Kick-off: six-axis collaborative robot arm for the bench

University labs and small workshops keep asking us for an arm that loads machines and handles samples beside people, ordered from the catalogue and bolted down by the customer. We plan 400 a year.

What it must do:
- Carry 5 kg, gripper included, with the load's centre up to 100 mm in front of the tool face.
- Reach 850 mm from the shoulder axis to the tool face.
- Turn every joint at 180°/s and return to a taught point within ±0.05 mm.
- Turn at least 300° each way at the base and at the tool, so that it serves benches all round.

What it must fit:
- Our customers' benches have four M8 threads on a 170 mm circle and two 5 mm locating pins on the same circle. The foot may be 210 mm across.
- Grippers bolt to ISO 9409-1-50-4-M6. They need 24 V at 1 A, RS-485 and Ethernet at the hand.
- Our control box supplies 48 V. Typical use is 240 W.
- One person lifts the arm on to the bench: 22 kg at most.

Safety and surroundings:
- If power fails, every joint holds its place with at least 1.5 times the torque that the loaded arm asks. After an emergency stop the gripper must keep its grip.
- The arm goes to assessment under ISO 10218-1.
- It works indoors at 5 to 40 °C, among glassware and samples. Nothing on the outside may snag, and no lubricant may drip.

A customer's technician must be able to change a faulty joint drive on site; these buyers have no second arm.

The list price is 12,000 euros with the control box, so the arm may cost us 6,000 euros to build, with tooling spread over two years. Processes and suppliers are open.

---

**What the shoulder has to carry**

The shoulder decides the size of everything, so I begin there. I put the base axis and the shoulder axis through one point 364 mm above the bench, with 390 mm from shoulder to elbow. The forearm runs 426 mm down to the wrist, on a line 150 mm in front of the elbow axis. From shoulder to wrist that is 390 + √(150² + 426²) = 842 mm, and the tool face lies 90 mm further on.

The 150 mm offset lets the forearm fold to within 10° of the upper arm. If it folded quite parallel, its side would be 150 − 43 = 107 mm from the upper arm's middle, and the upper arm is at most 59 mm wide on that side. That would leave 48 mm, enough for a hand's fingers. But the wrist end stands out 118 mm from the roll axis, and the upper arm's side would be only 150 − 59 = 91 mm away, so a turn of the forearm would strike it. A safety-rated limit in the controller therefore stops the elbow at −10°. There the wrist is 150 × cos 10° + 426 × sin 10° = 222 mm from the upper arm's middle, and 222 − 59 − 118 = 45 mm stay open, or 40 a little further up the forearm, where a finger needs 25. The bare tool face stands out less, 90 mm from the pitch axis. A gripper reaches further, so near the fold the controller also limits roll and wrist pitch by the gripper's length, to keep it 25 mm off the upper arm.

The last three axes meet in one point. Three wrist drives side by side would be easier to build, but to swing the hand about its wrist the big joints would then have to follow the offset. The price of my choice is a forearm that carries the wrist from one side.

Now the loads at full stretch, with the payload at 50 N and its centre 100 mm off the tool face:

- Shoulder: 50 × 1.03 = 52 N m, plus about 44 N m for the arm itself (an estimated 9.4 kg at 0.48 m). Together 96 N m.
- Elbow: 50 × 0.64 = 32 N m, plus about 14. Together 46 N m.
- Wrist pitch: 50 × 0.19 = 9.5 N m, and about 10 with the wrist's own weight.

**Six drives of one pattern**

±0.05 mm at 932 mm is 0.18 arc minutes. Planetary gears are cheaper, but their backlash is usually an arc minute or more. I take strain wave gears at 100:1, which also leave the middle hollow. 180°/s then asks 3,000 rpm of the motor.

| Joint | Gear rated / peak, N m | Motor, N m | Brake, N m |
|---|---|---|---|
| Base, shoulder | 87 / 204 | 1.4 | 1.5 |
| Elbow | 52 / 107 | 0.75 | 0.75 |
| Forearm roll | 31 / 70 | 0.5 | 0.35 |
| Wrist pitch | 16 / 37 | 0.25 | 0.16 |
| Tool roll | 5.4 / 19 | 0.25 | 0.16 |

At an assumed 70 % efficiency the shoulder motor gives 1.4 × 100 × 0.7 = 98 N m against 96. That is too close to call on two estimates, and speeding up draws on its short-term torque. The gear stands 9 N m over its rating at full stretch. It allows 140 N m as a mean over a cycle. The next larger size would cure the miss but add weight and money, so this stays open. Wrist pitch cannot share the tool roll's gear: 10 N m is nearly twice 5.4.

The brakes are spring-applied and sit on the motor shaft, where a small one is enough. At the shoulder 1.5 × 100 = 150 N m holds 1.56 times the load, at the elbow 1.6 times, at wrist pitch 1.6 times.

A crossed roller bearing in each joint takes tilt and thrust in one row. At the shoulder it is 50 × 80 × 13. The cup of the gear is clamped to the output by ten M5 screws on a 33 mm circle. The peak of 204 N m asks 204 / (10 × 0.0165 × 0.15) = 8.2 kN of each, and a class 12.9 screw gives about 11. A lip seal closes each output, a second one the gap between rotor shaft and cable tube, and an O-ring the gear's face. At wrist pitch the larger gear fills its housing, so sealant takes the O-ring's place there.

Clamp rings, housings and rear covers are turned from 6061-T6 bar. Hubs, output flanges, race rings, shafts and cable tubes are 7075-T6. Gears, motors, bearings, brakes and encoders are bought.

**Hollow links at 400 a year**

The links must be stiff, closed and smooth. Carbon shells with bonded ends would be lighter, but hand lay-up and bonding for every link do not fit 6,000 euros. Die casting needs steel cores that can be pulled, and these links swell behind their necks. So the shoulder, upper arm, elbow, forearm and wrist are sand castings in A356 on a sand core, with the joints machined, and in the wrist the whole inside. The first four have walls of 4 mm, or 3.5 mm in the forearm. The elbow's bend leaves the parting plane and needs an outer core.

The forearm must be open at the wrist end so that its plugs can be reached. An open channel twists and bends easily, so a 4 mm web with two hatches closes the section, and a printed PA12 cover goes over it. The wrist cap is printed too, which saves two moulds.

The first four links slip over spigots on the drives and are held by radial countersunk screws, sixteen M4 a neck at the base and shoulder. Peak torque asks 204 / 0.0535 / 16 = 238 N of each. At 4 kN of preload a screw holds 600 N by friction, and peak torque with peak bending asks 410. A pin in the spigot sets the angle. The wrist is held to its hub by four M3 screws. Split bands cover the screws at the first four joints, and a ring at wrist pitch.

**Wires that twist**

Cables outside would snag, and slip rings for power, bus and Ethernet in every joint would be dear. I lead loose fine-stranded PTFE wires through the hollow joints and hold them at both ends, on the axis wherever a joint turns full circle. At the base the ties are 150 mm apart, so a full turn asks 360 / 0.15 = 2,400° a metre, and the wire bears 2,550. At the tool it is about 2,950 against 3,440.

Each joint has its own drive board, so only supply, bus and Ethernet pass from link to link. There are three 48 V rails. One feeds the motors. One feeds brakes and gate drivers and passes the stop contacts, so a stop shuts all six brakes without software. The third feeds controllers and tool and stays live, so the gripper keeps its grip.

**Building and changing a drive**

Each drive is built and tested on the bench. The base drive is lowered into the column, and the foot plate closes it last, with the base board already plugged. Links and drives follow outward. For service at the first four joints, one takes off the band with two M2.5 screws, then the radial screws, draws plugs and wires out of the hollow, and the whole drive comes out. At the forearm roll the forearm cover must come off first, to reach the plugs. At the wrist the cap and the forearm cover come off first, then the tool roll drive, the wrist and the pitch drive. The zero must be set again afterwards.

**Check against the brief**

- Payload 5 kg: the shoulder gear carries 96 N m against 87 rated. Missed as a continuous load at full stretch, and within the 140 N m cycle mean. Either the next larger gear goes in, or the client agrees, for the gear's full life at 96 N m, to a mean motor speed of 2,000 × (87 / 96)³ = 1,490 rpm, held by the controller. That answer isn't in yet. The shoulder motor has only 2 N m in hand there, so its heat is to be tested. With an arm of the declared 20 kg the load is 52 + 44 × 20 / 18 = 101 N m, and a longer motor must go in.
- Reach: met, 932 mm with the hand in line. With the tool pointing straight down it is 842 mm, measured level.
- 180°/s: to be tested under load, as the motors are wound for just 3,000 rpm at 48 V. If they fall short, they need a faster winding. The gears' full life is rated at 2,000 rpm, so constant running at full speed shortens it.
- ±0.05 mm: to be tested.
- 300° each way: met, 360°. At a full turn the wires have only 6 % in hand at the base and 5 % at the forearm roll, so their life is to be tested.
- Bench and tool faces: met in size. The foot is 190 mm, with four 8.5 mm holes on the 170 mm circle, and the tool face has four M6 threads on 50 mm. I put the bench pins midway between the threads; their angle is to be confirmed.
- Tool supply: 24 V limited to 1.5 A, and Ethernet and RS-485 are there. Heat at 1 A and 40 °C is to be tested, as is the whole arm from 5 to 40 °C.
- 48 V: met. 240 W: to be measured. The rails add up to 5.3 A, or 254 W, with the tool at full load. So the drive boards must take 0.3 A off the brakes once these are open: 5.0 × 48 = 240 W. The circuit for this is still to be drawn.
- Mass: I estimate 18 kg and declare 20 kg against 22. To be weighed.
- Holding without power: 1.56 times at the shoulder, the worst joint, by the brakes' ratings and my estimate of the masses. An arm of the declared 20 kg would leave 150 / 101 = 1.49, just short. So the moving parts are to be weighed, and if they ask more than 48 N m, the shoulder needs a stronger brake.
- Grip after a stop: met in the arm by the third rail, which the control box must keep live.
- ISO 10218-1: to be assessed with the control box. Three points will come up. One is the fold, with its safety-rated limits. There are no hard stops, so the controller must count the turns. And at ±132° the upper arm would pass the shoulder's rim with only 3 mm of room, where a finger could be caught. So the shoulder's travel ends at ±110°, with the upper arm 20° below level. Under it the rim lies 106 mm below the axis and reaches 59 mm to the side, which is 106 × cos 20° − 59 × sin 20° = 79 mm from the upper arm's middle. The upper arm is 52 mm wide on that side, so 27 mm stay open. This costs some reach low down, but a tool that points down still meets the bench at full reach, with the upper arm at 109°. At −242° the elbow's bend would near the upper arm's back, so its travel ends at −220°. The bend's near corner, 95 mm out from the elbow axis and 15 mm aside, is then 95 × sin 50° + 15 × cos 50° = 82 mm from the upper arm's middle, and 82 − 50 = 32 mm stay open. These gaps free a finger, but a hand needs 100 mm (ISO 13854), so the controller must also limit the force there, which is still to be worked out.
- No snagging: met along the arm, as its wires run inside. Missed at the base and the tool flange, where sockets, plugs and their cables stand out. A smooth printed hood must cover them at both places; its room beside the gripper, and past the forearm when the wrist is bent, has to be worked out. No drips: sealed at every joint, to be tested.
- Change of a drive on site: to be tried by a technician. For the base drive the arm must first come off the bench, as its plugs lie behind the foot plate.
- 6,000 euros: not costed. Release needs quotes for drives, castings and boards, with the tooling spread over 800 arms.

Next to be done, as the model below doesn't have them yet: the two hoods. They hold up its release.

design.py (build123d, millimetres) builds the pieces and their assembly, and ends with product, the parts list, where each made piece names the folder of its shop programs. Its other words: bodies: what moves as one, the first standing still; joins: how the copies of a body hold; order: each copy with the way it comes from, and how far; show: about six seconds of the product at work; stands: false if it is held, hung or bolted down; mounted: what a wall, door or bench holds; yearly: how many are made in a year; spec: the ratings, loads, sizes and flows of such a product; tools: tool points with their payload; harnesses: wires and cables with their ends, holds and runs, cut to length. Part 1 of 3:

FILE: design.py
"""Six-axis collaborative arm: 850 mm reach, 5 kg payload, 48 V."""

import functools
import math
from collections import defaultdict, namedtuple

from build123d import *


# ---------------------------------------------------------------- Skeleton
# Each link has its own frame: forward is -x, and the pitch axes lie along y.
SHOULDER_HEIGHT, UPPER_ARM, ELBOW_OFFSET, FOREARM, FLANGE_DISTANCE = 364, 390, 150, 426, 90
HEADING, TOOL_CLOCK = 90, -90
POSE = (0, -1, -27, 0, 29, 0)
RANGES = ((-360, 360), (-110, 110), (-220, -10), (-360, 360), (-124, 124), (-360, 360))
SPEED, RATIO, PAYLOAD = 180, 100, 5

# ---------------------------------------------------------------- Outside
FOOT_D, FOOT_T, FOOT_PCD, FOOT_HOLE, FOOT_SINK = 190, 10, 170, 8.5, 10
FOOT_PIN, FOOT_PIN_DEPTH, FOOT_SLOT = 5, 6, 8  # locating hole and slot underneath
COLUMN_D, ELBOW_D, FOREARM_D, STUB_D, WRIST_D = 118, 100, 86, 76, 82
COLUMN_BLEND, COLUMN_TOE = 3, 125  # the column flares into the foot plate
COLUMN_BORE, COLUMN_ROOM, COLUMN_PCD, COLUMN_SEAT = 100, 105, 109, 1.5
J1_Z, J2_Y, J3_Y, J4_Z, J5_Y, J6_Z = 150, -16, 5, 259, -59, -34.5  # where gear and motor of each drive meet
BAND_W, BAND_T, BAND_SLIT, SEAM = 35, 1.5, 0.4, 0.3
BAND_CLOCK = (69, 6, 9, 12)  # where the slits of the four bands stand beside their screw holes
RING_Y, RING_W = -56, 4
RING_GAP, RING_PILOT, RING_PILOT_L = 0.5, 73, 1.5
WRIST_LOW, WRIST_TOP, CAP_TOP, CAP_EDGE, CAP_T, WRIST_BLEND = -59.5, 57, 67, 7, 2, 8
PANEL_W, PANEL_H, PANEL_R, PANEL_Z, PANEL_BACK, PANEL_FACE = 54, 42, 6, 32, 54, 68
POWER_Y, NETWORK_Y, SOCKET_Z, NETWORK_SIZE = -14, 12, -4, (16, 17)

# Tool face to ISO 9409-1-50-4-M6
TOOL_D, TOOL_H, TOOL_BORE, TOOL_FLOOR = 84, 30, 70, 7.5
TOOL_SPIGOT, TOOL_SPIGOT_H, TOOL_FLATS, TOOL_RECESS, TOOL_PCD, TOOL_PIN = 63, 6, 53, 31.5, 50, 6
TOOL_FLAT, TOOL_FLAT_WALL, TOOL_LIP, TOOL_PORT_Z = 36, 6.5, 1.7, 17.5
TOOL_EDGE, TOOL_SINK = 0.5, 6.8  # broken edges of the body, and the mouths of the M6 threads
TOOL_IO_Y, TOOL_NETWORK_Y, BUTTON_ANGLE, BUTTON_SEAT = 8, -10, -66, 40.5
TOOL_BOSS_D, TOOL_BOSS_TOP, TOOL_CORNER, LID_D, LID_T, LID_PCD = 10, 15, 3.2, 78.8, 2, 74

# ---------------------------------------------------------------- Links
WALL, THIN_WALL = 4, 3.5
NECK_L, NECK_ROOT, NECK_TAPER, NECK_SCREW_Z, COLLAR_T = 13, 3, 5, 6.5, 1  # the links' ends under the bands
CLOCK_PIN, CLOCK_PIN_L, CLOCK_PIN_SUNK, CLOCK_SLOT = 2.5, 6, 3.5, 4.5  # a pin in each spigot finds a slot in the neck
# Play on the diameter. The fixed rings of thin bearings are bonded with retaining compound, as warm aluminium would let a press fit go.
BOND, PLAY, GLUE, NECK_PLAY, WIDE_PLAY, LEAD_IN = 0.02, 0.03, 0.05, 0.08, 0.1, 0.4
STUB_BORE, STUB_SEAT, STUB_WINDOW, STUB_NECK_D, STUB_NECK_L, STUB_SCREW_Z = 70.4, 68, 64, 69.4, 12.5, 7.5
WRIST_BORE, WRIST_FLAT, WRIST_CORNER, WRIST_LUG, LEDGE_T, LEDGE_PCD = 75, -31.7, 11, 38.5, 6, 68
LUG_SCREW_X, LUG_SCREW_Y, LUG_SCREW_Z = 5, -34.7, 36.7
HOOK_L, HOOK_W, HOOK_T, BARB, BARB_L = 15, 10, 1.4, 0.6, 2.5  # the cap's catches
COVER_CENTRE, COVER_R, COVER_END, COVER_CORNER = (8, 42), 90, 48, 12  # the forearm cover parts on this arc, in y and z
COVER_SCREWS = ((77, 0), (96, 34), (136, 30), (163, 25))  # angle on the arc, distance from the middle plane
COVER_BOSS_D, COVER_SEAT = 9, 2
CLIP_BOSS = ((0, -96, 74), (0, 0.95, -0.3))  # in the forearm's bracket
WEB_T, HATCHES = 4, ((96, 46), (163, 24))  # a web under the cover closes the section; its two hatches by angle on the arc and diameter


def upright(*rows):
    """Rows of a link that is symmetric about x = 0: inner y and z, outer y and z, half width, flatness of the inner side."""
    return [(0, yi, zi, 0, yo, zo, half, 0, 0, flat) for yi, zi, yo, zo, half, flat in rows]


SHOULDER_START, UPPER_ARM_START = J1_Z + BAND_W, J2_Y + BAND_W
ELBOW_START, ELBOW_END = J3_Y - BAND_W, J4_Z + BAND_W - FOREARM
# At the ends of J2's range the upper arm stays 27 mm off the rim of the shoulder's scoop, so that no finger is caught
SHOULDER_ROWS = upright(
    (59, SHOULDER_START, -59, SHOULDER_START, 59, 0), (59, 199, -59, 199, 59, 0), (59, 227, -59, 219, 59, 0),
    (55, 245, -61, 239, 59, 0.08), (31, 254, -68, 258, 58, 0.18), (-1, 264, -84, 284, 57, 0.3),
    (-24, 279, -111, 314, 57, 0.3), (-29, 296, -131, 351, 58, 0.2), (-28, 304, -118, 403, 59, 0.05),
    (-25, 305, -81, 423, 59, 0), (-20, 305, -38, 423, 59, 0), (J2_Y, 305, J2_Y, 423, 59, 0))
UPPER_ARM_ROWS = upright(
    (UPPER_ARM_START, 59, UPPER_ARM_START, -59, 59, 0), (24, 59, 41, -59, 59, 0), (31, 59, 86, -59, 59, 0),
    (34, 63, 116, -38, 59, 0.05), (35, 75, 110, 13, 57, 0.2), (29, 93, 85, 67, 52, 0.24), (0, 110, 64, 117, 47, 0.1),
    (-37, 132, 53, 164, 47, 0.05), (-48, 177, 51, 204, 48, 0), (-48, 232, 52, 243, 48, 0), (-42, 265, 57, 272, 49, 0.1),
    (-7, 283, 73, 302, 49, 0.25), (21, 307, 100, 334, 49, 0.25), (21, 329, 123, 375, 50, 0.15),
    (18, 338, 113, 423, 50, 0), (14, 340, 75, 440, 50, 0), (9, 340, 29, 440, 50, 0), (J3_Y, 340, J3_Y, 440, 50, 0))
FOREARM_ROWS = upright(
    (43, J4_Z, -43, J4_Z, 43, 0), (43, 239, -43, 242, 43, 0), (43, 198, -43, 209, 43, 0), (43, 149, -43, 181, 43, 0),
    (38, 122, -43, 157, 43, 0.05), (10, 116, -56, 141, 43, 0.18), (-36, 111, -80, 116, 42, 0.18),
    (-63, 87, -105, 86, 40, 0.2), (-69, 56, -115, 43, 39, 0.2), (-68, 42, -118, -4, 39, 0),
    (-66, 39, -112, -35, 38, 0), (-63, 38, -91, -38, 38, 0), (-59, 38, -67, -38, 38, 0), (RING_Y, 38, RING_Y, -38, 38, 0))
# The elbow leaves its plane: inner point, outer point, half width as a vector, flatness.
ELBOW_SLOPE = 25
ALONG, ACROSS = (ELBOW_D / 2 * f(math.radians(ELBOW_SLOPE)) for f in (math.cos, math.sin))
ELBOW_ROWS = [
    (-ALONG, ELBOW_START, -ACROSS, ALONG, ELBOW_START, ACROSS, ACROSS, 0, -ALONG, 0),
    (-ALONG, -32, -ACROSS, ALONG, -48, ACROSS, ACROSS, 0, -ALONG, 0),
    (-ALONG, -35, -ACROSS, ALONG, -83, ACROSS, ACROSS, 0, -ALONG, 0),
    (-47, -38, -21, 25, -118, 6, 21, 0, -46, 0.06), (-51, -39, -20, -18, -118, -13, 21, 0, -45, 0.15),
    (-59, -28, -20, -57, -96, -32, 20, 0, -44, 0.25), (-73, -2, -24, -90, -68, -49, 20, 0, -44, 0.28),
    (-99, 32, -34, -121, -47, -64, 20, 0, -43, 0.2), (-137, 43, -54, -149, -42, -75, 37, 3, -39, 0.1),
    (-150, 43, -87, -150, -43, -95, 43, 0, -14, 0), (-150, 43, -118, -150, -43, -120, 43, 0, -4, 0),
    (-150, 43, ELBOW_END, -150, -43, ELBOW_END, 43, 0, 0, 0)]

# ---------------------------------------------------------------- Screws and holes
# Cap screws are class 12.9, countersunk ones 10.9. Thread locker holds them all, and seals those that pass out of a gear's grease room
PITCH = {2: 0.4, 2.5: 0.45, 3: 0.5, 4: 0.7, 5: 0.8, 6: 1, 8: 0.5, 10: 0.75, 12: 1, 16: 1}  # fine from M8 on, for sockets
CLEARANCE = {2: 2.4, 2.5: 2.7, 3: 3.4, 4: 4.5, 5: 5.5}
HEAD_D = {2: 3.8, 2.5: 4.5, 3: 5.5, 4: 7, 5: 8.5}
KEY = {2: 1.5, 2.5: 2, 3: 2.5, 4: 3, 5: 4}
LENGTHS = (3, 4, 5, 6, 8, 10, 12, 16, 20, 25, 30, 35, 40, 45, 50)
CAP, SUNK, SUNK_HEAD = "ISO4762", "ISO10642", 2.24

# A set of like holes. Each runs down the -z of its place; lead is how far it starts above, in a curved face.
Holes = namedtuple("Holes", "places d depth tap through sink bore lead ream", defaults=(False, True, 0, None, 0, False))
Groove = namedtuple("Groove", "root d low high")
Thread = namedtuple("Thread", "d low high")
FINE_PITCH, RELIEF = 0.5, 0.8  # the threads that carry the code rings, and width and depth on the diameter of their reliefs


def longest(room):
    return max(length for length in LENGTHS if length <= room)


def blind_depth(m, engaged):
    return math.ceil(2 * (engaged + 1.5 * PITCH[m])) / 2


def polar(r, angle, z=0):
    return Vector(r * math.cos(math.radians(angle)), r * math.sin(math.radians(angle)), z)


def facing(at, way, x=None):
    return Plane(at, x_dir=x, z_dir=way).location


def bolt_circle(pcd, count, z, way=1, start=0):
    return [facing(polar(pcd / 2, start + 360 * k / count, z), (0, 0, way)) for k in range(count)]


def radial(d, angle, z):
    return facing(polar(d / 2, angle, z), polar(1, angle), polar(1, angle + 90, 1))


def radial_ring(d, quarter, z):
    """The angles of one quarter, mirrored all round."""
    return [radial(d, angle, z) for angle in sorted({(half + side * a) % 360 for a in quarter for side in (1, -1) for half in (0, 180)})]


def relief(thread):
    return Groove(thread.d - RELIEF, thread.d, thread.high, thread.high + RELIEF)


# ---------------------------------------------------------------- Boards
BOARD_T, STANDOFF_L, STOREY = 1.6, 6, 35
Board = namedtuple("Board", "d flat hole posts sockets")
# Sockets by reference. J1 and J2: supply in and out; J3 and J4: control in and out; J5 motor, J6 brake, J7 encoders.
LARGE_BOARD = Board(76, 22, 18, [polar(30.5, a) for a in (55, 180, 305)],
                    dict(J1=(-17.5, 5), J2=(-17.5, -5), J3=(-27.5, 8.7), J4=(-27.5, -9.4), J5=(-7, 19.5), J6=(16.5, -6), J7=(14, -15.5)))
SMALL_BOARD = Board(60, 15, 13, [polar(21, a) for a in (62, 180, 298)],  # J1 and J2 carry the control wires too; with ten ways and eight, neither takes the other's plug
                    dict(J1=(-8.7, -16.75), J2=(-18.8, -10.5), J5=(-8, 15.5), J6=(11, -4), J7=(7, -11.5)))
BASE_BOARD, BASE_BOARD_X = (40, 64), -16
BASE_POSTS = [Vector(x, y, 0) for x in (-16, 16) for y in (-28, 28)]
BASE_SOCKETS = dict(J1=(13, -17), J2=(-13, -8), J3=(14, -4), J4=(-12, 8))
TOOL_BOARD_D, TOOL_BOARD_LIFT = 48, 3
TOOL_POSTS = [polar(20, a) for a in (100, 180, 260)]
TOOL_SOCKETS = dict(J1=(12.5, -8.3), J2=(10, 4), J3=(4, -17))  # from J6; tool socket; button
# The nets of each kind of plug, from pin 1 on. A plug of eight or ten has the control nets first, and then the supply's. The stop's rail never lies beside the live one.
SUPPLY_NETS, CONTROL_NETS, BRAKE_NETS = ("GND", "+48V"), ("BUS_A", "BUS_B", "GND", "+48V_AUX", None, "+48V_SAFE"), ("+48V_BRAKE", "BRAKE")
ENCODER_NETS, BUTTON_NETS = ("ENC_A", "ENC_B", "GND", "+3V3"), ("BUTTON", "GND", "LAMP", "GND")
TOOL_NETS = ("+24V_TOOL", "+24V_TOOL", "GND", "GND", "TOOL_A", "TOOL_B", "TO0", "TO1", "TI0", "TI1", "AI0", "AI1")
Bracket = namedtuple("Bracket", "name reach h tie")
BRACKET, LOW_BRACKET = Bracket("Cable bracket", 11, 15, 11.5), Bracket("Low cable bracket", 18.5, 9, 6)
BRACKET_W, BRACKET_T, BRACKET_R, LOW_BRACKET_R, BRACKET_POST = 6, 1, 14.5, 21, 30
CLIP_W, CLIP_T, CLIP_REACH, CLIP_POST, ARM_CLIP = 6, 0.8, 6.5, 15, 5  # P-clips; the last is their bore
LEAD_ANGLES, READER_ANGLE = dict(motor=-24, brake=18, encoder=34), 130

# ---------------------------------------------------------------- Drives
SPLINE_Z, BALL_W, LIP_T, WASHER_T, WINDING_GAP, SEAT_SPIGOT = -2, 4, 0.8, 0.8, 0.8, 1.2
# The output bearing may be 0.1 narrower than drawn. Its clamp ring stands off the housing by more than that, and so always bears on the outer race.
# The shim under the inner race is chosen to the measured bearing, to leave the nip, which the screws draw shut.
CLAMP_GAP, SHIM_T, NIP = 0.2, 0.3, 0.04
LIP_SQUEEZE, SEAL_PRESS, BALL_PRESS, TUBE_SEAL_W = 0.6, 0.2, 0.01, 3
CAM_PILOT_L, TIP_ROOM = 1.5, 1.2
BUSH_BORE, BUSH_L, BUSH_PRESS = 8, 12, 0.05
WAVE_SHEET, WAVE_SQUEEZE, WAVE_LENGTH = 0.3, 0.45, 22  # narrow bearings and their end play take up part of the squeeze
SPLINE_GAP = 0.2  # behind a circular spline that its own screws hold, so that the motor housing closes on its O-ring
AIR_GAP, MAGNET_OVERHANG, SLOTS, POLES = 0.6, 2, 18, 20
CODE_T, CODE_GAP, CODE_WEB, CODE_HUB_L, CHIP_T, READER_T = 1.5, 0.4, 0.8, 4.1, 0.8, 1
TRACK_W, TRACK_GAP = 3, 1.5  # each magnetic track is as wide as the chip that reads it
BRAKE_PLATE, BRAKE_DISC, BRAKE_GAP, CORD = 1.2, 1.8, 0.15, 1
Gear = namedtuple("Gear", "name size d w pcd count screw teeth_d length boss_d boss_t out_pcd out_count out_screw rated peak")
Motor = namedtuple("Motor", "d stack length gap_d bore rim torque")
Bearing = namedtuple("Bearing", "bore d w")
Brake = namedtuple("Brake", "d length screw torque")
Ring = namedtuple("Ring", "d pcd count screw")
Spigot = namedtuple("Spigot", "d screw angles pin_angle")
Dowel = namedtuple("Dowel", "d length")
BALLS = {bore: Bearing(bore, d, BALL_W) for bore, d in ((15, 21), (17, 23), (20, 27), (25, 32), (30, 37))}


class Drive:
    """One size of joint drive. z runs toward the output, from the face where gear housing and motor housing meet."""

    def __init__(self, size, **sizes):
        self.size = size
        self.__dict__.update(sizes)
        gear, motor = self.gear, self.motor
        self.banded = self.skin is not None
        self.neck_d = self.skin - 2 * (BAND_T + SEAM) if self.banded else STUB_NECK_D
        self.neck_l, self.screw_z = (NECK_L, NECK_SCREW_Z) if self.banded else (STUB_NECK_L, STUB_SCREW_Z)
        self.spigot_d = self.spigot.d - NECK_PLAY
        self.sandwiched = gear.d > self.body.pcd  # the tie screws pass through the circular spline, and clamp it between the housings
        self.spline_top = SPLINE_Z + gear.w
        self.spline_screw_l = longest(gear.w + 2 * gear.screw)
        self.cup_face = SPLINE_Z + gear.length
        self.cup_seat = self.cup_face - gear.boss_t - self.tube_flange
        self.roller_z = self.cup_face + self.race_t
        self.roller_top = self.roller_z + self.roller.w
        self.nose_top = self.roller_top - 1
        self.nose_angle = 90 + 180 / self.nose.count
        self.clamp_top = self.roller_top + self.clamp_t
        self.hub_z = self.clamp_top + (self.nose.screw + 1 if self.banded else 0.5)
        self.hub_top = self.hub_z + self.hub_t
        self.land_d = self.roller.bore + 5
        self.wall_z = SPLINE_Z - self.wall
        self.overhang = (motor.length - motor.stack) / 2
        self.stack_top = self.wall_z - WINDING_GAP - self.overhang
        self.stack_z = self.stack_top - motor.stack
        self.seat_top = self.stack_z - self.overhang - WINDING_GAP
        self.motor_end = self.seat_top - SEAT_SPIGOT
        self.seat_z = self.motor_end - self.seat_t
        self.front_ball_z = SPLINE_Z - 1 - BALL_W
        self.rear_ball_z = self.seat_z + LIP_T + WASHER_T
        self.brake_z = self.seat_z - self.brake.length
        self.brake_pcd = self.brake.d - HEAD_D[self.brake.screw] - 1.5
        self.shaft_z = self.brake_z - CODE_GAP
        self.code_z = self.shaft_z - CODE_T - (CODE_WEB + CODE_GAP if self.tube_ball else 0)
        self.reader_z = self.code_z - CODE_GAP - CHIP_T - READER_T
        self.cover_z = self.reader_z - self.cover_t
        self.tie_z = self.seat_z - 1
        self.tie_face = self.spline_top if self.sandwiched else 0
        self.tie_length = min(length for length in LENGTHS if length >= self.tie_face - self.tie_z + 1.5 * self.body.screw)
        self.board_z = self.cover_z - STANDOFF_L
        self.shaft_bore = self.tube + 0.5
        self.shaft_end = self.ball.bore - 0.5
        self.shaft_flats = self.shaft_end - 1.3
        self.shaft_top = self.front_ball_z + BALL_W
        self.cam_top = self.spline_top - 0.3
        self.cam_screw_l = longest(self.cam_top - self.shaft_top + 2.2 * self.cam_screw)
        self.tube_seal_z = self.shaft_top - CAM_PILOT_L - 0.2 - TUBE_SEAL_W
        self.shaft_thread = Thread(self.tube + 3, self.shaft_z, self.shaft_z + 5 * FINE_PITCH)
        self.tube_z = self.reader_z - BALL_W + CODE_WEB if self.tube_ball else self.code_z - 0.2
        self.tube_thread = Thread(self.tube - 1, self.tube_z, self.tube_z + 7 * FINE_PITCH) if self.tube_ball else None
        self.reader_bore = self.tube_ball.bore + 3 if self.tube_ball else self.tube + 7
        self.output_track = (self.reader_bore + TRACK_W) / 2
        self.motor_track = self.output_track + (TRACK_W + TRACK_GAP if self.tube_ball else 0)
        self.reader_pcd = 2 * self.motor_track + TRACK_W + 6
        self.lead_r = round((motor.d / 2 - motor.rim + motor.gap_d / 2 + 1.3) / 2, 1)


# Friction alone (0.15) carries the gears' peak torque. Flexspline to hub: 270, 140, 88 and 42 N m, and a spring pin besides.
# The necks' screws hold 600 N each (M3: 330). With the neck's face on its collar, peak torque and peak bending ask 410 N at size 25, 260 at size 17
# and 265 at J5, where J4's 70 N m cross as bending.
# A brake holds 1.5 times the stretched arm with its payload, or more, and stops it within the gear's peak: 175 N m at J2, 85 at J3.
D25 = Drive(25, skin=COLUMN_D, spigot=Spigot(107, 4, (12, 25, 38, 58), 72), nose=Ring(93, 86, 8, 3), body=Ring(102, 94, 8, 4),
            gear=Gear("25", 25, 85, 10, 75, 12, 4, 63.5, 32, 42, 5, 33, 10, 5, 87, 204), motor=Motor(85, 13, 24, 63, 51, 2.2, 1.4),
            roller=Bearing(50, 80, 13), front_ball=BALLS[30], ball=BALLS[25], tube_ball=BALLS[17], brake=Brake(68, 16, 3, 1.5),
            tube=15, tube_bore=11.6, tube_flange=3, tube_seal_d=21, cam_screw=2.5, race_t=3, clamp_t=4, seal_d=65, hub_t=8.5, wall=6, seat_t=3.5,
            cover_d=84, cover_t=5, cover_edge=0.6, lead_d=4, dowel=Dowel(3, 35), neck_screw_l=10, board=LARGE_BOARD)
D20 = Drive(20, skin=ELBOW_D, spigot=Spigot(89, 4, (18, 36, 54), 72), nose=Ring(75, 70, 8, 2.5), body=Ring(85, 78, 8, 3),
            gear=Gear("20", 20, 70, 7.5, 62, 12, 3, 50.8, 29, 34, 5, 27, 10, 4, 52, 107), motor=Motor(70, 10, 20, 51, 40, 2, 0.75),
            roller=Bearing(40, 65, 10), front_ball=BALLS[30], ball=BALLS[20], tube_ball=BALLS[17], brake=Brake(55, 14, 2.5, 0.75),
            tube=15, tube_bore=11.6, tube_flange=2.5, tube_seal_d=21, cam_screw=2.5, race_t=2.5, clamp_t=4, seal_d=55, hub_t=8, wall=5, seat_t=3,
            cover_d=70, cover_t=5, cover_edge=0.6, lead_d=4, dowel=Dowel(2.5, 30), neck_screw_l=8, board=LARGE_BOARD)
D17 = Drive(17, skin=FOREARM_D, spigot=Spigot(75, 3, (15, 45, 75), 30), nose=Ring(65, 60, 6, 2.5), body=Ring(73, 67, 6, 3),
            gear=Gear("17", 17, 60, 6.5, 54, 12, 3, 43.2, 28, 28, 3, 21, 8, 4, 31, 70), motor=Motor(60, 10, 19, 43, 33, 1.8, 0.5),
            roller=Bearing(30, 55, 10), front_ball=BALLS[25], ball=BALLS[17], tube_ball=BALLS[15], brake=Brake(46, 10.5, 2, 0.35),
            tube=12, tube_bore=8.6, tube_flange=2, tube_seal_d=16, cam_screw=2.5, race_t=2.5, clamp_t=4, seal_d=45, hub_t=5.5, wall=5, seat_t=2.5,
            cover_d=60, cover_t=5, cover_edge=0.6, lead_d=3, dowel=Dowel(2, 26), neck_screw_l=8, board=SMALL_BOARD)
# J5 and J6 share motor, brake and output. J5 carries the payload on a lever, and so has the next larger gear.
WRIST_DRIVE = dict(skin=None, spigot=Spigot(62, 3, (15, 45, 75), 90), nose=Ring(52, 46, 6, 2), body=Ring(61, 56.2, 6, 2.5), motor=Motor(50, 8, 16, 35, 26, 1.6, 0.25),
                   roller=Bearing(25, 41, 8), front_ball=BALLS[25], ball=BALLS[15], tube_ball=None, brake=Brake(37, 9, 2, 0.16),
                   tube=10, tube_bore=8.4, tube_flange=1, tube_seal_d=14, cam_screw=2, race_t=2, clamp_t=3, seal_d=36, hub_t=4, wall=5, seat_t=2,
                   cover_d=50.5, cover_t=3.2, cover_edge=1.5, lead_d=3, dowel=Dowel(2, 18), neck_screw_l=8, board=SMALL_BOARD)
D14 = Drive(14, gear=Gear("14", 14, 50, 4.5, 44, 6, 3, 35.6, 12, 23, 1.7, 17.5, 8, 3, 5.4, 19), **WRIST_DRIVE)
D14_17 = Drive(14, gear=Gear("17 short", 17, 60, 5, 54, 3, 3, 43.2, 12, 23, 1.7, 17.5, 8, 3, 16, 37), **WRIST_DRIVE)
COVER_WALL = 1.5


# ---------------------------------------------------------------- Features that many pieces share
def half_section(*corners):
    """The sketch of a turned piece, from corners (diameter, z) or (diameter, z, chamfer)."""
    spots, points = [Vector(c[0] / 2, c[1]) for c in corners], []
    for k, (corner, spot) in enumerate(zip(corners, spots)):
        beside = (spots[k - 1], spots[(k + 1) % len(spots)])
        points += [spot + (other - spot).normalized() * corner[2] for other in beside] if len(corner) > 2 else [spot]
    with BuildSketch(Plane.XZ) as sketch:
        with BuildLine():
            Polyline(*points, close=True)
        make_face()
    return sketch.sketch


def annulus(bore, d, low, high):
    return half_section((bore, low), (d, low), (d, high), (bore, high))


def rod(d, low, high, at=(0, 0, 0)):
    return Solid.make_cylinder(d / 2, high - low, Plane(Vector(at) + (0, 0, low)))


def drill(*sets):
    """Cuts sets of holes in the part that is being built. A blind thread has its pilot hole below it."""
    for holes in sets:
        mouth = [(holes.d, holes.lead)]
        if holes.sink:
            mouth = [(holes.sink + 1, 0.5), (holes.d, (holes.d - holes.sink) / 2)]
        if holes.bore:
            mouth = [holes.bore, (holes.bore[0], 0), (holes.d, 0)]
        foot = [(holes.d, -holes.depth)]
        if holes.tap and not holes.through:
            pitch = PITCH[holes.d]
            foot += [(holes.d - pitch, -holes.depth), (holes.d - pitch, -holes.depth - 2 * pitch)]
        cutter = Solid.revolve(half_section((0, mouth[0][1]), *mouth, *foot, (0, foot[-1][1])).face(), 360, Axis.Z)
        add([cutter.moved(place) for place in holes.places], mode=Mode.SUBTRACT)


def two_flats(d, flats, z):
    with BuildSketch(Plane.XY.offset(z)) as sketch:
        Circle(d / 2)
        Rectangle(d, flats, mode=Mode.INTERSECT)
    return sketch.sketch


def blended(rows, u):
    """The row at u (0 to 1) on the cubic B-spline that the rows steer."""
    spans = len(rows) - 3
    knots = [0] * 3 + list(range(spans + 1)) + [spans] * 3
    k = max(0, min(int(u * spans), spans - 1))
    near = list(rows[k:k + 4])
    for level in (1, 2, 3):
        for j in range(3, level - 1, -1):
            share = (u * spans - knots[k + j]) / (knots[k + j + 4 - level] - knots[k + j])
            near[j] = [a + (b - a) * share for a, b in zip(near[j - 1], near[j])]
    return near[3]


def skin_point(rows, u, turn, wall=0):
    """A point of a link's surface, or of the room inside that wall."""
    row = blended(rows, u)
    inner, outer, side = Vector(row[0:3]), Vector(row[3:6]), Vector(row[6:9])
    point = (inner + outer) / 2 + (inner - outer) / 2 * (math.cos(turn) + row[9] * math.sin(turn) ** 2) + side * math.sin(turn)
    if wall:
        normal = ((skin_point(rows, u + 1e-5, turn) - point) * 1e5).cross((skin_point(rows, u, turn + 1e-5) - point) * 1e5).normalized()
        point += normal * math.copysign(wall, normal.dot((inner + outer) / 2 - point))
    return point


def skin(rows, wall=0):
    """A link's body, lofted through sections that fan from one joint to the next."""
    count, sections = 5 * (len(rows) - 3), []
    for i in range(count + 1):
        at, quarters = functools.partial(skin_point, rows, i / count, wall=wall), []
        for quarter, steps in enumerate((6, 5, 5, 6)):  # the flattened inner side takes more points
            step = math.pi / 2 / steps
            turns = [quarter * math.pi / 2 + k * step for k in range(steps + 1)]
            ways = [(at(t + 1e-3) - at(t - 1e-3)) * (step / 2e-3) for t in (turns[0], turns[-1])]
            quarters.append(Edge.make_spline([at(t) for t in turns], ways, parameters=list(range(steps + 1)), scale=False))
        sections.append(Wire(quarters))
    return Solid.make_loft(sections)


# ---------------------------------------------------------------- Where the drives sit
# For each joint: its drive, the drive's frame in the link that holds the housing, and in the link on the output.
Port = namedtuple("Port", "drive housed driven")
J1 = Port(D25, Pos(0, 0, J1_Z), Pos(0, 0, J1_Z))
J2 = Port(D25, facing((0, J2_Y, SHOULDER_HEIGHT), (0, 1, 0), (1, 0, 0)) * Rot(0, 0, 180), facing((0, J2_Y, 0), (0, 1, 0), (1, 0, 0)))
J3 = Port(D20, facing((0, J3_Y, UPPER_ARM), (0, -1, 0), (1, 0, 0)), facing((0, J3_Y, 0), (0, -1, 0), (1, 0, 0)) * Rot(0, 0, ELBOW_SLOPE + 90))
J4 = Port(D17, Pos(0, 0, J4_Z), Pos(-ELBOW_OFFSET, 0, J4_Z - FOREARM))
J5 = Port(D14_17, facing((0, J5_Y, 0), (0, 1, 0), (0, 0, 1)), facing((0, J5_Y, 0), (0, 1, 0), (0, 0, 1)))
J6 = Port(D14, facing((0, 0, J6_Z), (0, 0, -1), (0, -1, 0)), facing((0, 0, J6_Z + FLANGE_DISTANCE), (0, 0, -1), (1, 0, 0)))
TURNED_NECK = Pos(0, 0, BAND_W) * Rot(180, 0, 0)  # the neck on a drive's output is the housing's neck turned end for end

# A link's necks: drive, frame, and the z at which the skin ends.
SHOULDER_NECKS = [(D25, J1.driven * TURNED_NECK, 0), (D25, J2.housed, 0)]
UPPER_ARM_NECKS = [(D25, J2.driven * TURNED_NECK, 0), (D20, J3.housed, 0)]
ELBOW_NECKS = [(D20, J3.driven * TURNED_NECK, 0), (D17, J4.driven * TURNED_NECK, 0)]
FOREARM_NECKS = [(D17, J4.housed, 0), (D14_17, J5.housed, RING_Y - J5_Y)]


def neck_holes(s, frame):
    m = s.spigot.screw
    return Holes([frame * p for p in radial_ring(s.neck_d - 0.6, s.spigot.angles, s.screw_z)], CLEARANCE[m], 4.5, sink=SUNK_HEAD * m)


def clock_pin_hole(s, frame=Pos()):
    return Holes([frame * radial(s.spigot.d, s.spigot.pin_angle, s.neck_l - CLOCK_PIN)], CLOCK_PIN, CLOCK_PIN_SUNK + 0.6, through=False, ream=True)


def clock_slot(s, frame):
    with BuildSketch(Plane.XY.offset(s.neck_l - CLOCK_SLOT)) as sketch:
        with PolarLocations((s.spigot.d + s.neck_d) / 4, 1, s.spigot.pin_angle):
            SlotCenterToCenter(5, CLOCK_PIN + PLAY)
    return frame * sketch.sketch


def neck(s, frame, shoulder):
    with BuildPart() as ring:
        revolve(half_section((s.spigot.d, shoulder - NECK_ROOT), (s.neck_d if s.banded else STUB_D - 3, shoulder - NECK_ROOT - NECK_TAPER),
                             *([] if s.banded else [(STUB_D - 3, shoulder), (s.neck_d, shoulder)]),
                             (s.neck_d, s.neck_l, LEAD_IN), (s.spigot.d, s.neck_l, LEAD_IN)), Axis.Z)
    return ring.part.moved(frame * Rot(0, 0, 42))


def add_necks(necks):
    """Puts necks, with their screw holes and slots, on the link that is being built."""
    add([neck(*end) for end in necks])
    for s, frame, _ in necks:
        drill(neck_holes(s, frame))
        extrude(clock_slot(s, frame), CLOCK_SLOT, mode=Mode.SUBTRACT)


def link(rows, wall, necks):
    with BuildPart() as shell:
        add(skin(rows))
        add(skin(rows, wall), mode=Mode.SUBTRACT)
        add_necks(necks)
    return shell.part


# ---------------------------------------------------------------- Base
COLUMN_Z, FOOT_SEAT_D = FOOT_T - COLUMN_SEAT, COLUMN_TOE + WIDE_PLAY
PANEL = facing((PANEL_BACK, 0, PANEL_Z), (1, 0, 0), (0, 1, 0))
PANEL_T = PANEL_FACE - PANEL_BACK
PANEL_WINDOW = (46, 20, 3.5)
PANEL_SCREWS = [(x, y) for x in (-22, 22) for y in (-16.5, 16.5)]
FOOT_HOLES = dict(
    bolts=Holes(bolt_circle(FOOT_PCD, 4, FOOT_T, start=45), FOOT_HOLE, FOOT_T, sink=FOOT_SINK),
    column=Holes(bolt_circle(COLUMN_PCD, 6, 0.2, -1, 30), CLEARANCE[5], COLUMN_Z, sink=SUNK_HEAD * 5),
    posts=Holes([Pos(p + (BASE_BOARD_X, 0, COLUMN_Z)) for p in BASE_POSTS], 2.5, COLUMN_Z, tap=True))
COLUMN_HOLES = dict(
    foot=Holes(bolt_circle(COLUMN_PCD, 6, COLUMN_Z, -1, 30), 5, 13, tap=True, through=False),
    panel=Holes([PANEL * Pos(x, y) for x, y in PANEL_SCREWS], 3, 9, tap=True),
    neck=neck_holes(D25, J1.housed))
PANEL_HOLES = dict(
    screws=Holes([Pos(x, y, PANEL_T - 3.2) for x, y in PANEL_SCREWS], CLEARANCE[3], PANEL_T - 3.2, bore=(6, 3.2)),
    power=Holes([Pos(POWER_Y, SOCKET_Z, PANEL_T)], 16, PANEL_T, tap=True))


def make_foot_plate():
    with BuildPart() as plate:
        revolve(half_section((0, 0), (FOOT_D, 0, 0.5), (FOOT_D, FOOT_T, 1), (FOOT_SEAT_D, FOOT_T), (FOOT_SEAT_D, COLUMN_Z), (0, COLUMN_Z)), Axis.Z)
        drill(*FOOT_HOLES.values())
        with BuildSketch():
            with Locations((0, FOOT_PCD / 2)):
                Circle(FOOT_PIN / 2)
            with Locations((0, -FOOT_PCD / 2)):
                SlotOverall(FOOT_SLOT, FOOT_PIN, rotation=90)
        extrude(amount=FOOT_PIN_DEPTH, mode=Mode.SUBTRACT)
    return plate.part


def panel_seat():
    with BuildSketch() as sketch:
        RectangleRounded(PANEL_W + 12, PANEL_H + 0.2, PANEL_R)
    return sketch.sketch


def panel_window():
    with BuildSketch() as sketch:
        with Locations((0, SOCKET_Z)):
            RectangleRounded(*PANEL_WINDOW)
    return sketch.sketch


def make_column():
    top, step = J1_Z + NECK_L, PANEL_Z + PANEL_H
    with BuildPart() as column:
        revolve(half_section((COLUMN_BORE, COLUMN_Z, LEAD_IN), (COLUMN_TOE, COLUMN_Z, LEAD_IN), (COLUMN_TOE, FOOT_T), (COLUMN_D, FOOT_T),
                             (COLUMN_D, J1_Z, SEAM), (D25.neck_d, J1_Z), (D25.neck_d, top, LEAD_IN), (D25.spigot.d, top, LEAD_IN),
                             (D25.spigot.d, J1_Z - 1), (COLUMN_ROOM, J1_Z - 2), (COLUMN_ROOM, step + 3), (COLUMN_BORE, step)), Axis.Z)
        fillet(column.edges().filter_by(GeomType.CIRCLE).sort_by_distance((COLUMN_D / 2, 0, FOOT_T))[0], COLUMN_BLEND)
        extrude(PANEL * panel_seat(), PANEL_T, mode=Mode.SUBTRACT)
        extrude(PANEL * panel_window(), -PANEL_T, mode=Mode.SUBTRACT)
        extrude(clock_slot(D25, J1.housed), CLOCK_SLOT, mode=Mode.SUBTRACT)
        drill(*COLUMN_HOLES.values())
    return column.part


def panel_outline():
    with BuildSketch() as sketch:
        RectangleRounded(PANEL_W, PANEL_H, PANEL_R)
    return sketch.sketch


def network_cutout(play=0):
    with BuildSketch() as sketch:
        with Locations((NETWORK_Y, SOCKET_Z)):
            RectangleRounded(NETWORK_SIZE[0] - play, NETWORK_SIZE[1] - play, 2.2)
    return sketch.sketch


def make_socket_panel():
    with BuildPart() as panel:
        extrude(panel_outline(), PANEL_T)
        chamfer(panel.edges().group_by(Axis.Z)[-1], 0.5)
        extrude(network_cutout(), PANEL_T, mode=Mode.SUBTRACT)
        drill(*PANEL_HOLES.values())
    return panel.part


# ---------------------------------------------------------------- Shoulder, upper arm, elbow, forearm
def make_shoulder():
    return link(SHOULDER_ROWS, WALL, SHOULDER_NECKS)


def make_upper_arm():
    return link(UPPER_ARM_ROWS, WALL, UPPER_ARM_NECKS)


def make_elbow():
    return link(ELBOW_ROWS, WALL, ELBOW_NECKS)


def on_cover_arc(angle, x):
    way = Vector(0, math.cos(math.radians(angle)), math.sin(math.radians(angle)))
    return facing(Vector(x, *COVER_CENTRE) + way * COVER_R, -way, (1, 0, 0))


# The x of each place points to the nearest wall, where its boss is rooted.
COVER_PLACES = [on_cover_arc(angle, side * x) * Rot(0, 0, 90 * (side - 1)) for angle, x in COVER_SCREWS for side in ((-1, 1) if x else (0,))]
CLIP_PLACE = facing(*CLIP_BOSS, (1, 0, 0)) * Pos(-CLIP_REACH, 0, 0)
FOREARM_HOLES = dict(
    cover=Holes(COVER_PLACES, 2.5, 5, tap=True, through=False, lead=0.2),
    clip=Holes([CLIP_PLACE], 2.5, 4, tap=True, through=False))


def cover_seam(gap=0):
    """All that lies on the cover's side of its seam, seen along x."""
    with BuildSketch(Plane.YZ) as seam:
        with Locations(COVER_CENTRE):
            Circle(COVER_R)
        with Locations((0, COVER_END + gap)):
            Rectangle(4 * COVER_R, 2 * COVER_R, align=(Align.CENTER, Align.MAX), mode=Mode.SUBTRACT)
        fillet(seam.vertices(), COVER_CORNER)
    return seam.sketch


@functools.cache
def forearm_room():
    """The forearm's hollow, less the bosses that stand in it."""
    with BuildPart() as room:
        add(skin(FOREARM_ROWS, THIN_WALL))
        with BuildSketch(*[Plane(place * Pos(15, 0, -8)) for place in COVER_PLACES]):
            SlotCenterToCenter(30, COVER_BOSS_D)
        extrude(amount=30, mode=Mode.SUBTRACT)
        add(rod(COVER_BOSS_D, -15, 0).moved(CLIP_PLACE), mode=Mode.SUBTRACT)
    return room.part


def forearm_hollow():
    """What is left of the room behind the web."""
    with BuildPart() as hollow:
        add(forearm_room())
        with BuildSketch(Plane.YZ):
            add(Plane.YZ.to_local_coords(cover_seam()))
            offset(amount=WEB_T)
        extrude(amount=FOREARM_D, both=True, mode=Mode.SUBTRACT)
    return hollow.part


def make_forearm():
    with BuildPart() as arm:
        add(skin(FOREARM_ROWS))
        extrude(cover_seam(), FOREARM_D, both=True, mode=Mode.SUBTRACT)
        add(forearm_hollow(), mode=Mode.SUBTRACT)
        add([rod(d, -WEB_T - 1, WEB_T).moved(on_cover_arc(angle, 0)) for angle, d in HATCHES], mode=Mode.SUBTRACT)
        add_necks(FOREARM_NECKS)
        drill(*FOREARM_HOLES.values())
    return arm.part


def make_forearm_cover():
    with BuildPart() as cover:
        add(skin(FOREARM_ROWS))
        add(forearm_room(), mode=Mode.SUBTRACT)
        extrude(cover_seam(SEAM), FOREARM_D, both=True, mode=Mode.INTERSECT)
        drill(Holes([place * Pos(0, 0, COVER_SEAT) for place in COVER_PLACES], 3, COVER_SEAT + 1, bore=(5.2, 20)))
    return cover.part


# ---------------------------------------------------------------- Bands
BAND_RIB_W, BAND_SCREW_SEAT = 6.4, 7


def band_holes(s):
    """Each half has a head at one end and a thread at the other, so that two like halves make a band."""
    x = s.skin / 2 - 3.1
    return dict(head=Holes([facing((x, BAND_SCREW_SEAT, BAND_W / 2), (0, 1, 0))], CLEARANCE[2.5], BAND_SCREW_SEAT, bore=(5.5, s.skin / 5)),
                thread=Holes([facing((-x, BAND_SLIT / 2, BAND_W / 2), (0, -1, 0))], 2.5, 5.5, tap=True, through=False))


def make_band_half(s):
    bore, rib = s.skin - 2 * BAND_T, s.spigot.d - 1
    low, high = (BAND_W - BAND_RIB_W) / 2, (BAND_W + BAND_RIB_W) / 2
    with BuildPart() as band:
        revolve(half_section((bore, SEAM), (s.skin, SEAM, SEAM), (s.skin, BAND_W - SEAM, SEAM), (bore, BAND_W - SEAM),
                             (bore, high), (rib, high), (rib, low), (bore, low)), Axis.Z)
        split(bisect_by=Plane((0, BAND_SLIT / 2, 0), z_dir=(0, 1, 0)))
        drill(*band_holes(s).values())
    return band.part


def make_wrist_ring():
    """It comes off with the wrist, and so bares the screws of J5."""
    pilot, top = RING_PILOT - WIDE_PLAY, RING_W + RING_PILOT_L
    with BuildPart() as ring:
        revolve(half_section((STUB_BORE, RING_GAP, LEAD_IN), (STUB_D, RING_GAP, SEAM), (STUB_D, RING_W, SEAM), (pilot, RING_W), (pilot, top, SEAM), (STUB_BORE, top)), Axis.Z)
    return ring.part


# ---------------------------------------------------------------- Wrist and tool flange
LEDGE_Z, STUB_END, STUB_FLOOR, STUB_RIM = J6_Z - LEDGE_T, RING_Y + RING_W, J5_Y + D14.hub_top, STUB_NECK_L + COLLAR_T + RING_GAP
LID_ROOM_D, LID_ROOM_TOP = LID_D + 0.8, WRIST_LOW + 5
GROOVE_D, GROOVE_Z, GROOVE_W = WRIST_BORE + 2 * BARB + 0.4, WRIST_TOP - HOOK_L - 0.5, BARB_L + 0.5
LUG_PLACES = [facing((x, LUG_SCREW_Y, way * LUG_SCREW_Z), (0, 0, way)) for way in (1, -1) for x in (-LUG_SCREW_X, LUG_SCREW_X)]
LEDGE_PLACES = [Pos(polar(LEDGE_PCD / 2, angle, J6_Z)) for angle in (-30, 30, 90, 150, 210)]
WRIST_HOLES = dict(
    lugs=Holes(LUG_PLACES, CLEARANCE[3], 4, bore=(6.4, 23)),
    ledge=Holes(LEDGE_PLACES, CLEARANCE[3], LEDGE_T))


def wrist_skin(stock=0):
    with BuildPart() as tee:
        add(rod(WRIST_D, WRIST_LOW - stock, WRIST_TOP + stock).rotate(Axis.Z, 90))
        add(rod(STUB_D, 0, stock - STUB_END).moved(facing((0, 0, 0), (0, -1, 0), (0, 0, -1))))
        fillet([edge for edge in tee.edges() if edge.geom_type not in (GeomType.LINE, GeomType.CIRCLE)], WRIST_BLEND)
    return tee.part


def wrist_room(z):
    with BuildSketch(Plane.XY.offset(z)) as sketch:
        Circle(WRIST_BORE / 2)
        with Locations((0, WRIST_FLAT)):
            Rectangle(WRIST_D, WRIST_D, align=(Align.CENTER, Align.MAX), mode=Mode.SUBTRACT)
        fillet(sketch.vertices().group_by(Axis.Y)[0], WRIST_CORNER)
    return sketch.sketch


def make_wrist():
    with BuildPart() as wrist:
        add(wrist_skin())
        extrude(wrist_room(J6_Z), WRIST_LUG - J6_Z, mode=Mode.SUBTRACT)
        add(rod(WRIST_BORE, WRIST_LUG, WRIST_TOP), mode=Mode.SUBTRACT)
        add(rod(GROOVE_D, GROOVE_Z, GROOVE_Z + GROOVE_W), mode=Mode.SUBTRACT)
        revolve(half_section((0, WRIST_LOW), (LID_ROOM_D, WRIST_LOW), (LID_ROOM_D, LID_ROOM_TOP), (WRIST_BORE, LID_ROOM_TOP), (WRIST_BORE, LEDGE_Z),
                             (D14.spigot.d, LEDGE_Z, LEAD_IN), (D14.spigot.d, J6_Z), (0, J6_Z)), Axis.Z, mode=Mode.SUBTRACT)
        add(rod(RING_PILOT, 0, STUB_END - J5_Y + RING_PILOT_L + SEAM).moved(J5.driven), mode=Mode.SUBTRACT)
        add(rod(STUB_BORE, 0, STUB_RIM).moved(J5.driven), mode=Mode.SUBTRACT)
        add(rod(STUB_SEAT, 0, D14.hub_top).moved(J5.driven), mode=Mode.SUBTRACT)
        add(rod(STUB_WINDOW, 0, -J5_Y).moved(J5.driven), mode=Mode.SUBTRACT)
        drill(*WRIST_HOLES.values())
    return wrist.part


def make_wrist_cap():
    """The backs of its barbs slope at 45 degrees: they draw it down, and a hand pulls it off."""
    skirt, barb, tip = WRIST_BORE - 2 * SEAM, WRIST_BORE + 2 * BARB, WRIST_TOP - HOOK_L
    with BuildPart() as cap:
        add(rod(WRIST_D, WRIST_TOP, CAP_TOP))
        fillet(cap.edges().sort_by(Axis.Z)[-1], CAP_EDGE)
        chamfer(cap.edges().sort_by(Axis.Z)[0], SEAM)
        with BuildPart():
            revolve(half_section((0, tip), (skirt, tip), (barb, tip + BARB_L - BARB - SEAM), (barb, tip + BARB_L - BARB),
                                 (skirt, tip + BARB_L + SEAM), (skirt, WRIST_TOP), (0, WRIST_TOP)), Axis.Z)
            with BuildSketch(Plane.XY.offset(tip)):  # four hooks are left of the skirt
                Circle(WRIST_D / 2)
                with PolarLocations(0, 2, 45, 180):
                    Rectangle(WRIST_D, HOOK_W, mode=Mode.SUBTRACT)
            extrude(amount=HOOK_L - 2, mode=Mode.SUBTRACT)
        revolve(half_section((0, tip), (skirt - 2 * HOOK_T, tip), (skirt - 2 * HOOK_T, CAP_TOP - CAP_T, 2), (0, CAP_TOP - CAP_T)), Axis.Z, mode=Mode.SUBTRACT)
    return cap.part


TOOL_IO = facing((TOOL_FLAT, TOOL_IO_Y, TOOL_PORT_Z), (1, 0, 0), (0, 1, 0))
TOOL_NETWORK = facing((TOOL_FLAT, TOOL_NETWORK_Y, TOOL_PORT_Z), (1, 0, 0), (0, 1, 0))
BUTTON = facing(polar(BUTTON_SEAT, BUTTON_ANGLE, TOOL_PORT_Z), polar(1, BUTTON_ANGLE), polar(1, BUTTON_ANGLE + 90))
TOOL_HOLES = dict(
    face=Holes(bolt_circle(TOOL_PCD, 4, 0, -1, 45), 6, 10, tap=True, through=False, sink=TOOL_SINK),
    shoulder=Holes(bolt_circle(TOOL_SPIGOT, 2, TOOL_SPIGOT_H, -1, 90), 6, 10, tap=True, through=False, sink=TOOL_SINK),
    pin=Holes(bolt_circle(TOOL_PCD, 1, 0, -1), TOOL_PIN, 5, through=False, sink=TOOL_PIN + 2 * SEAM),
    lid=Holes(bolt_circle(LID_PCD, 6, TOOL_H, start=30), 2.5, 5, tap=True, through=False),
    posts=Holes([Pos(p + (0, 0, TOOL_FLOOR)) for p in TOOL_POSTS], 2.5, 4.5, tap=True, through=False),
    io=Holes([TOOL_IO], 12, TOOL_FLAT_WALL, tap=True),
    network=Holes([TOOL_NETWORK], 8, TOOL_FLAT_WALL, tap=True),
    button=Holes([BUTTON], 10, 6.5, tap=True, bore=(12.5, 2)))


def tool_room(floor=False):
    """The flange's hollow; near the floor the bosses of the four face threads stand in it too."""
    with BuildSketch() as sketch:
        Circle(TOOL_BORE / 2)
        with Locations((TOOL_FLAT - TOOL_FLAT_WALL, 0)):
            Rectangle(TOOL_D, TOOL_D, align=(Align.MIN, Align.CENTER), mode=Mode.SUBTRACT)
        with PolarLocations(TOOL_SPIGOT / 2 + 10, 2, 90):
            SlotCenterToCenter(20, TOOL_BOSS_D, mode=Mode.SUBTRACT)
        if floor:
            with PolarLocations(TOOL_PCD / 2 + 10, 4, 45):
                SlotCenterToCenter(20, TOOL_BOSS_D, mode=Mode.SUBTRACT)
        offset(amount=-TOOL_CORNER)
        offset(amount=TOOL_CORNER)
    return sketch.sketch

def make_tool_flange():
    with BuildPart() as flange:
        revolve(half_section((0, TOOL_SPIGOT_H), (TOOL_RECESS, TOOL_SPIGOT_H), (TOOL_RECESS, 0, 1), (TOOL_SPIGOT, 0), (TOOL_SPIGOT, TOOL_SPIGOT_H),
                             (TOOL_D, TOOL_SPIGOT_H), (TOOL_D, TOOL_H, TOOL_EDGE), (TOOL_BORE, TOOL_H, LEAD_IN), (TOOL_BORE, TOOL_H - LID_T - 1), (0, TOOL_H - LID_T - 1)), Axis.Z)
        with BuildSketch():
            with PolarLocations(TOOL_FLATS / 2, 2, 90):
                Rectangle(10, TOOL_SPIGOT, align=(Align.MIN, Align.CENTER))
        extrude(amount=TOOL_SPIGOT_H, mode=Mode.SUBTRACT)
        with Locations((TOOL_FLAT, 0, 0)):
            Box(10, TOOL_D, TOOL_H - TOOL_LIP, align=(Align.MIN, Align.CENTER, Align.MIN), mode=Mode.SUBTRACT)
        for level, size in enumerate((LEAD_IN, TOOL_EDGE)):  # all round the tool face and the shoulder, flats included
            chamfer(flange.faces().filter_by(Plane.XY).group_by(Axis.Z)[level].sort_by(SortBy.AREA)[-1].outer_wire().edges(), size)
        extrude(Pos(0, 0, TOOL_BOSS_TOP) * tool_room(), TOOL_H - LID_T - 1 - TOOL_BOSS_TOP, mode=Mode.SUBTRACT)
        extrude(Pos(0, 0, TOOL_FLOOR) * tool_room(floor=True), TOOL_BOSS_TOP - TOOL_FLOOR, mode=Mode.SUBTRACT)
        drill(*TOOL_HOLES.values())
    return flange.part


# ---------------------------------------------------------------- The made pieces of a drive
def tie_holes(s, z, depth):
    return Holes(bolt_circle(s.body.pcd, s.body.count, z, -1), CLEARANCE[s.body.screw], depth)


def cup_places(s, z):
    return bolt_circle(s.gear.out_pcd, s.gear.out_count, z, -1, 180 / s.gear.out_count)


def cup_holes(s, z, depth):
    return Holes(cup_places(s, z), CLEARANCE[s.gear.out_screw], depth)


def dowel_hole(s, z, depth, way=-1):
    """One spring pin between two screws clocks flexspline, race ring, flange and hub, and holds them together until the screws are in."""
    return Holes([facing((1 - (s.gear.boss_d - s.dowel.d) / 2, 0, z), (0, 0, way))], s.dowel.d, depth)


def lead_hole(s, lead, z, depth):
    return Holes([facing(polar(s.lead_r, LEAD_ANGLES[lead], z), (0, 0, -1))], (s.lead_d if lead == "motor" else 2.5) + 1, depth)


def clamp_screw_length(s):
    return longest(s.clamp_t + 1 + 2.4 * s.nose.screw)


def spline_places(s, z, way=-1):
    return bolt_circle(s.gear.pcd, s.gear.count, z, way, 180 / s.body.count if s.sandwiched else 0)


def gear_housing_holes(s, flanged=False):
    tie_depth = s.neck_l + COLLAR_T - s.tie_face if s.sandwiched else blind_depth(s.body.screw, s.tie_length + s.tie_z)
    holes = dict(
        ties=Holes(bolt_circle(s.body.pcd, s.body.count, s.tie_face, -1), s.body.screw, tie_depth, tap=True, through=s.sandwiched),
        spline=Holes(spline_places(s, s.spline_top), s.gear.screw, blind_depth(s.gear.screw, s.spline_screw_l - s.gear.w), tap=True, through=False),
        clamp=Holes(bolt_circle(s.nose.pcd, s.nose.count, s.nose_top, 1, s.nose_angle), s.nose.screw, blind_depth(s.nose.screw, clamp_screw_length(s) - s.clamp_t - 1), tap=True, through=False))
    if flanged:
        holes["ledge"] = Holes([J6.housed.inverse() * place * Pos(0, 0, -LEDGE_T) for place in LEDGE_PLACES], 3, LEDGE_T, tap=True)
    else:
        m, engaged = s.spigot.screw, s.neck_screw_l + SEAM - (s.neck_d - s.spigot.d) / 2  # blind, to keep the grease in
        holes["neck"] = Holes(radial_ring(s.spigot.d, s.spigot.angles, s.screw_z), m, engaged + 1.5 * PITCH[m], tap=True, through=False)
        holes["pin"] = clock_pin_hole(s)
    return holes


def tip_grooves(s):
    """Where the next link's screws pass right through the hub, the nose is relieved under their tips."""
    root, z, half = s.neck_d - 2 * (SEAM + s.neck_screw_l + TIP_ROOM), BAND_W - NECK_SCREW_Z, s.spigot.screw / 2 + 0.5
    return [Groove(root, s.nose.d, z - half, z + half)] if s.banded and root < s.nose.d else []


KEY_NOTCHES = Holes(bolt_circle(LID_PCD, 6, LEDGE_T, -1, 30), 6, LEDGE_T)  # a key reaches the tool flange's screws through them


def make_gear_housing(s, flanged=False):
    """The circular spline is screwed to its shoulder, so that cup and ring mesh before the wave generator goes in."""
    spigot, throat, waist = s.spigot_d, round(s.gear.teeth_d + 2.5), s.roller.d - (8 if s.banded else 4)
    collar = (BAND_W - BAND_RIB_W) / 2 if s.banded else s.neck_l + COLLAR_T
    if flanged:
        outside = [(spigot, LEDGE_T), (WRIST_BORE - 1, LEDGE_T, LEAD_IN), (WRIST_BORE - 1, 2 * LEDGE_T, LEAD_IN), (s.nose.d, 2 * LEDGE_T)]
    else:
        seat_top = (BAND_W + BAND_RIB_W) / 2 - 0.2
        outside = [(spigot, s.neck_l), (s.spigot.d + 3, s.neck_l), (s.spigot.d + 3, collar)]
        outside += [(s.spigot.d - 1, collar), (s.spigot.d - 1, seat_top, SEAM), (s.nose.d, seat_top)] if s.banded else [(s.nose.d, collar)]
    with BuildPart() as housing:
        revolve(half_section((s.gear.d, 0, SEAM), (spigot, 0, LEAD_IN), *outside, (s.nose.d, s.nose_top, LEAD_IN), (s.roller.d, s.nose_top, LEAD_IN),
                             (s.roller.d, s.roller_z), (waist, s.roller_z), (waist, s.cup_face), (throat, s.cup_face), (throat, s.spline_top), (s.gear.d, s.spline_top)), Axis.Z)
        for groove in tip_grooves(s):
            revolve(annulus(*groove), Axis.Z, mode=Mode.SUBTRACT)
        drill(*gear_housing_holes(s, flanged).values())
        if flanged:
            drill(KEY_NOTCHES)
    return housing.part


def clamp_ring_holes(s):
    m = s.nose.screw
    return dict(clamp=Holes(bolt_circle(s.nose.pcd, s.nose.count, s.clamp_top, 1, s.nose_angle), CLEARANCE[m], s.clamp_t + 1, sink=0 if s.banded else SUNK_HEAD * m))


def make_clamp_ring(s):
    with BuildPart() as ring:
        revolve(half_section((s.roller.d + PLAY, s.nose_top + CLAMP_GAP, SEAM), (s.nose.d, s.nose_top + CLAMP_GAP, SEAM), (s.nose.d, s.clamp_top, SEAM), (s.seal_d, s.clamp_top, LEAD_IN),
                             (s.seal_d, s.roller_top), (s.roller.d + PLAY, s.roller_top)), Axis.Z)
        drill(*clamp_ring_holes(s).values())
    return ring.part


def race_ring_holes(s):
    return dict(cup=cup_holes(s, s.cup_face, s.race_t + 2), dowel=dowel_hole(s, s.cup_face, s.race_t + 2))


def make_race_ring(s):
    """Centres the flexspline, and clamps the inner race against the output flange."""
    pilot, rim, bore = s.roller.bore - PLAY, s.cup_face - 0.7, s.tube + PLAY
    with BuildPart() as ring:
        revolve(half_section((bore, s.cup_face, SEAM), (s.gear.boss_d + PLAY, s.cup_face), (s.gear.boss_d + PLAY, rim, SEAM), (s.land_d, rim, SEAM), (s.land_d, s.roller_z - SHIM_T),
                             (pilot, s.roller_z - SHIM_T), (pilot, s.roller_z + 2 - NIP, LEAD_IN), (bore, s.roller_z + 2 - NIP)), Axis.Z)
        drill(*race_ring_holes(s).values())
    return ring.part


def output_flange_holes(s):
    span = (s.roller_z + 2, s.hub_z - s.roller_z - 2)
    return dict(cup=cup_holes(s, *span), dowel=dowel_hole(s, *span))


def make_output_flange(s):
    pilot = s.tube + 2 - PLAY
    with BuildPart() as flange:
        revolve(half_section((s.tube, s.roller_z + 2, SEAM), (s.roller.bore, s.roller_z + 2, LEAD_IN), (s.roller.bore, s.roller_top), (s.land_d, s.roller_top, SEAM),
                             (s.land_d, s.hub_z, SEAM), (pilot, s.hub_z), (pilot, s.hub_z + 1.2, SEAM), (s.tube, s.hub_z + 1.2, 0.5)), Axis.Z)
        drill(*output_flange_holes(s).values())
    return flange.part


def hub_holes(s):
    return dict(cup=Holes(bolt_circle(s.gear.out_pcd, s.gear.out_count, s.hub_top, 1, 180 / s.gear.out_count), s.gear.out_screw, s.hub_t, tap=True),
                dowel=dowel_hole(s, s.hub_top, s.hub_t, 1))


def hub_bore(s):
    return [(s.tube + 2, s.hub_top, LEAD_IN), (s.tube + 2, s.hub_z, SEAM)]


def output_hub_holes(s):
    wall = (s.spigot.d - s.nose.d) / 2
    return dict(hub_holes(s), bracket=Holes([Pos(BRACKET_R, 0, s.hub_top)], 2.5, s.hub_t, tap=True),
                neck=Holes(radial_ring(s.spigot.d, s.spigot.angles, BAND_W - NECK_SCREW_Z), s.spigot.screw, wall, tap=True),
                pin=clock_pin_hole(s, TURNED_NECK)._replace(depth=wall, through=True))


def make_output_hub(s):
    """A bell that reaches back over the bearing to the band, where the next link is screwed to it."""
    spigot, stop = s.spigot_d, BAND_W - NECK_L
    with BuildPart() as hub:
        revolve(half_section((s.nose.d + 1, s.hub_z), (s.nose.d + 1, stop - COLLAR_T, SEAM), (s.spigot.d + 3, stop - COLLAR_T), (s.spigot.d + 3, stop), (spigot, stop),
                             (spigot, BAND_W + 1), (s.spigot.d - 4, BAND_W + 5), (s.spigot.d - 4, s.hub_top, 3), *hub_bore(s)), Axis.Z)
        drill(*output_hub_holes(s).values())
    return hub.part


WRIST_HUB_HOLES = dict(
    hub_holes(D14),
    lugs=Holes([J5.driven.inverse() * place * Pos(0, 0, STUB_SEAT / 2 - LUG_SCREW_Z) for place in LUG_PLACES], 3, 6.1, tap=True, through=False))
TOOL_HUB_TOP = D14.hub_top + 0.5  # it stands over the hub's middle, so that the bracket clears the tips of the cup's screws
TOOL_BRACKET_PLACE = Rot(0, 0, -90) * Pos(LOW_BRACKET_R, 0, TOOL_HUB_TOP)
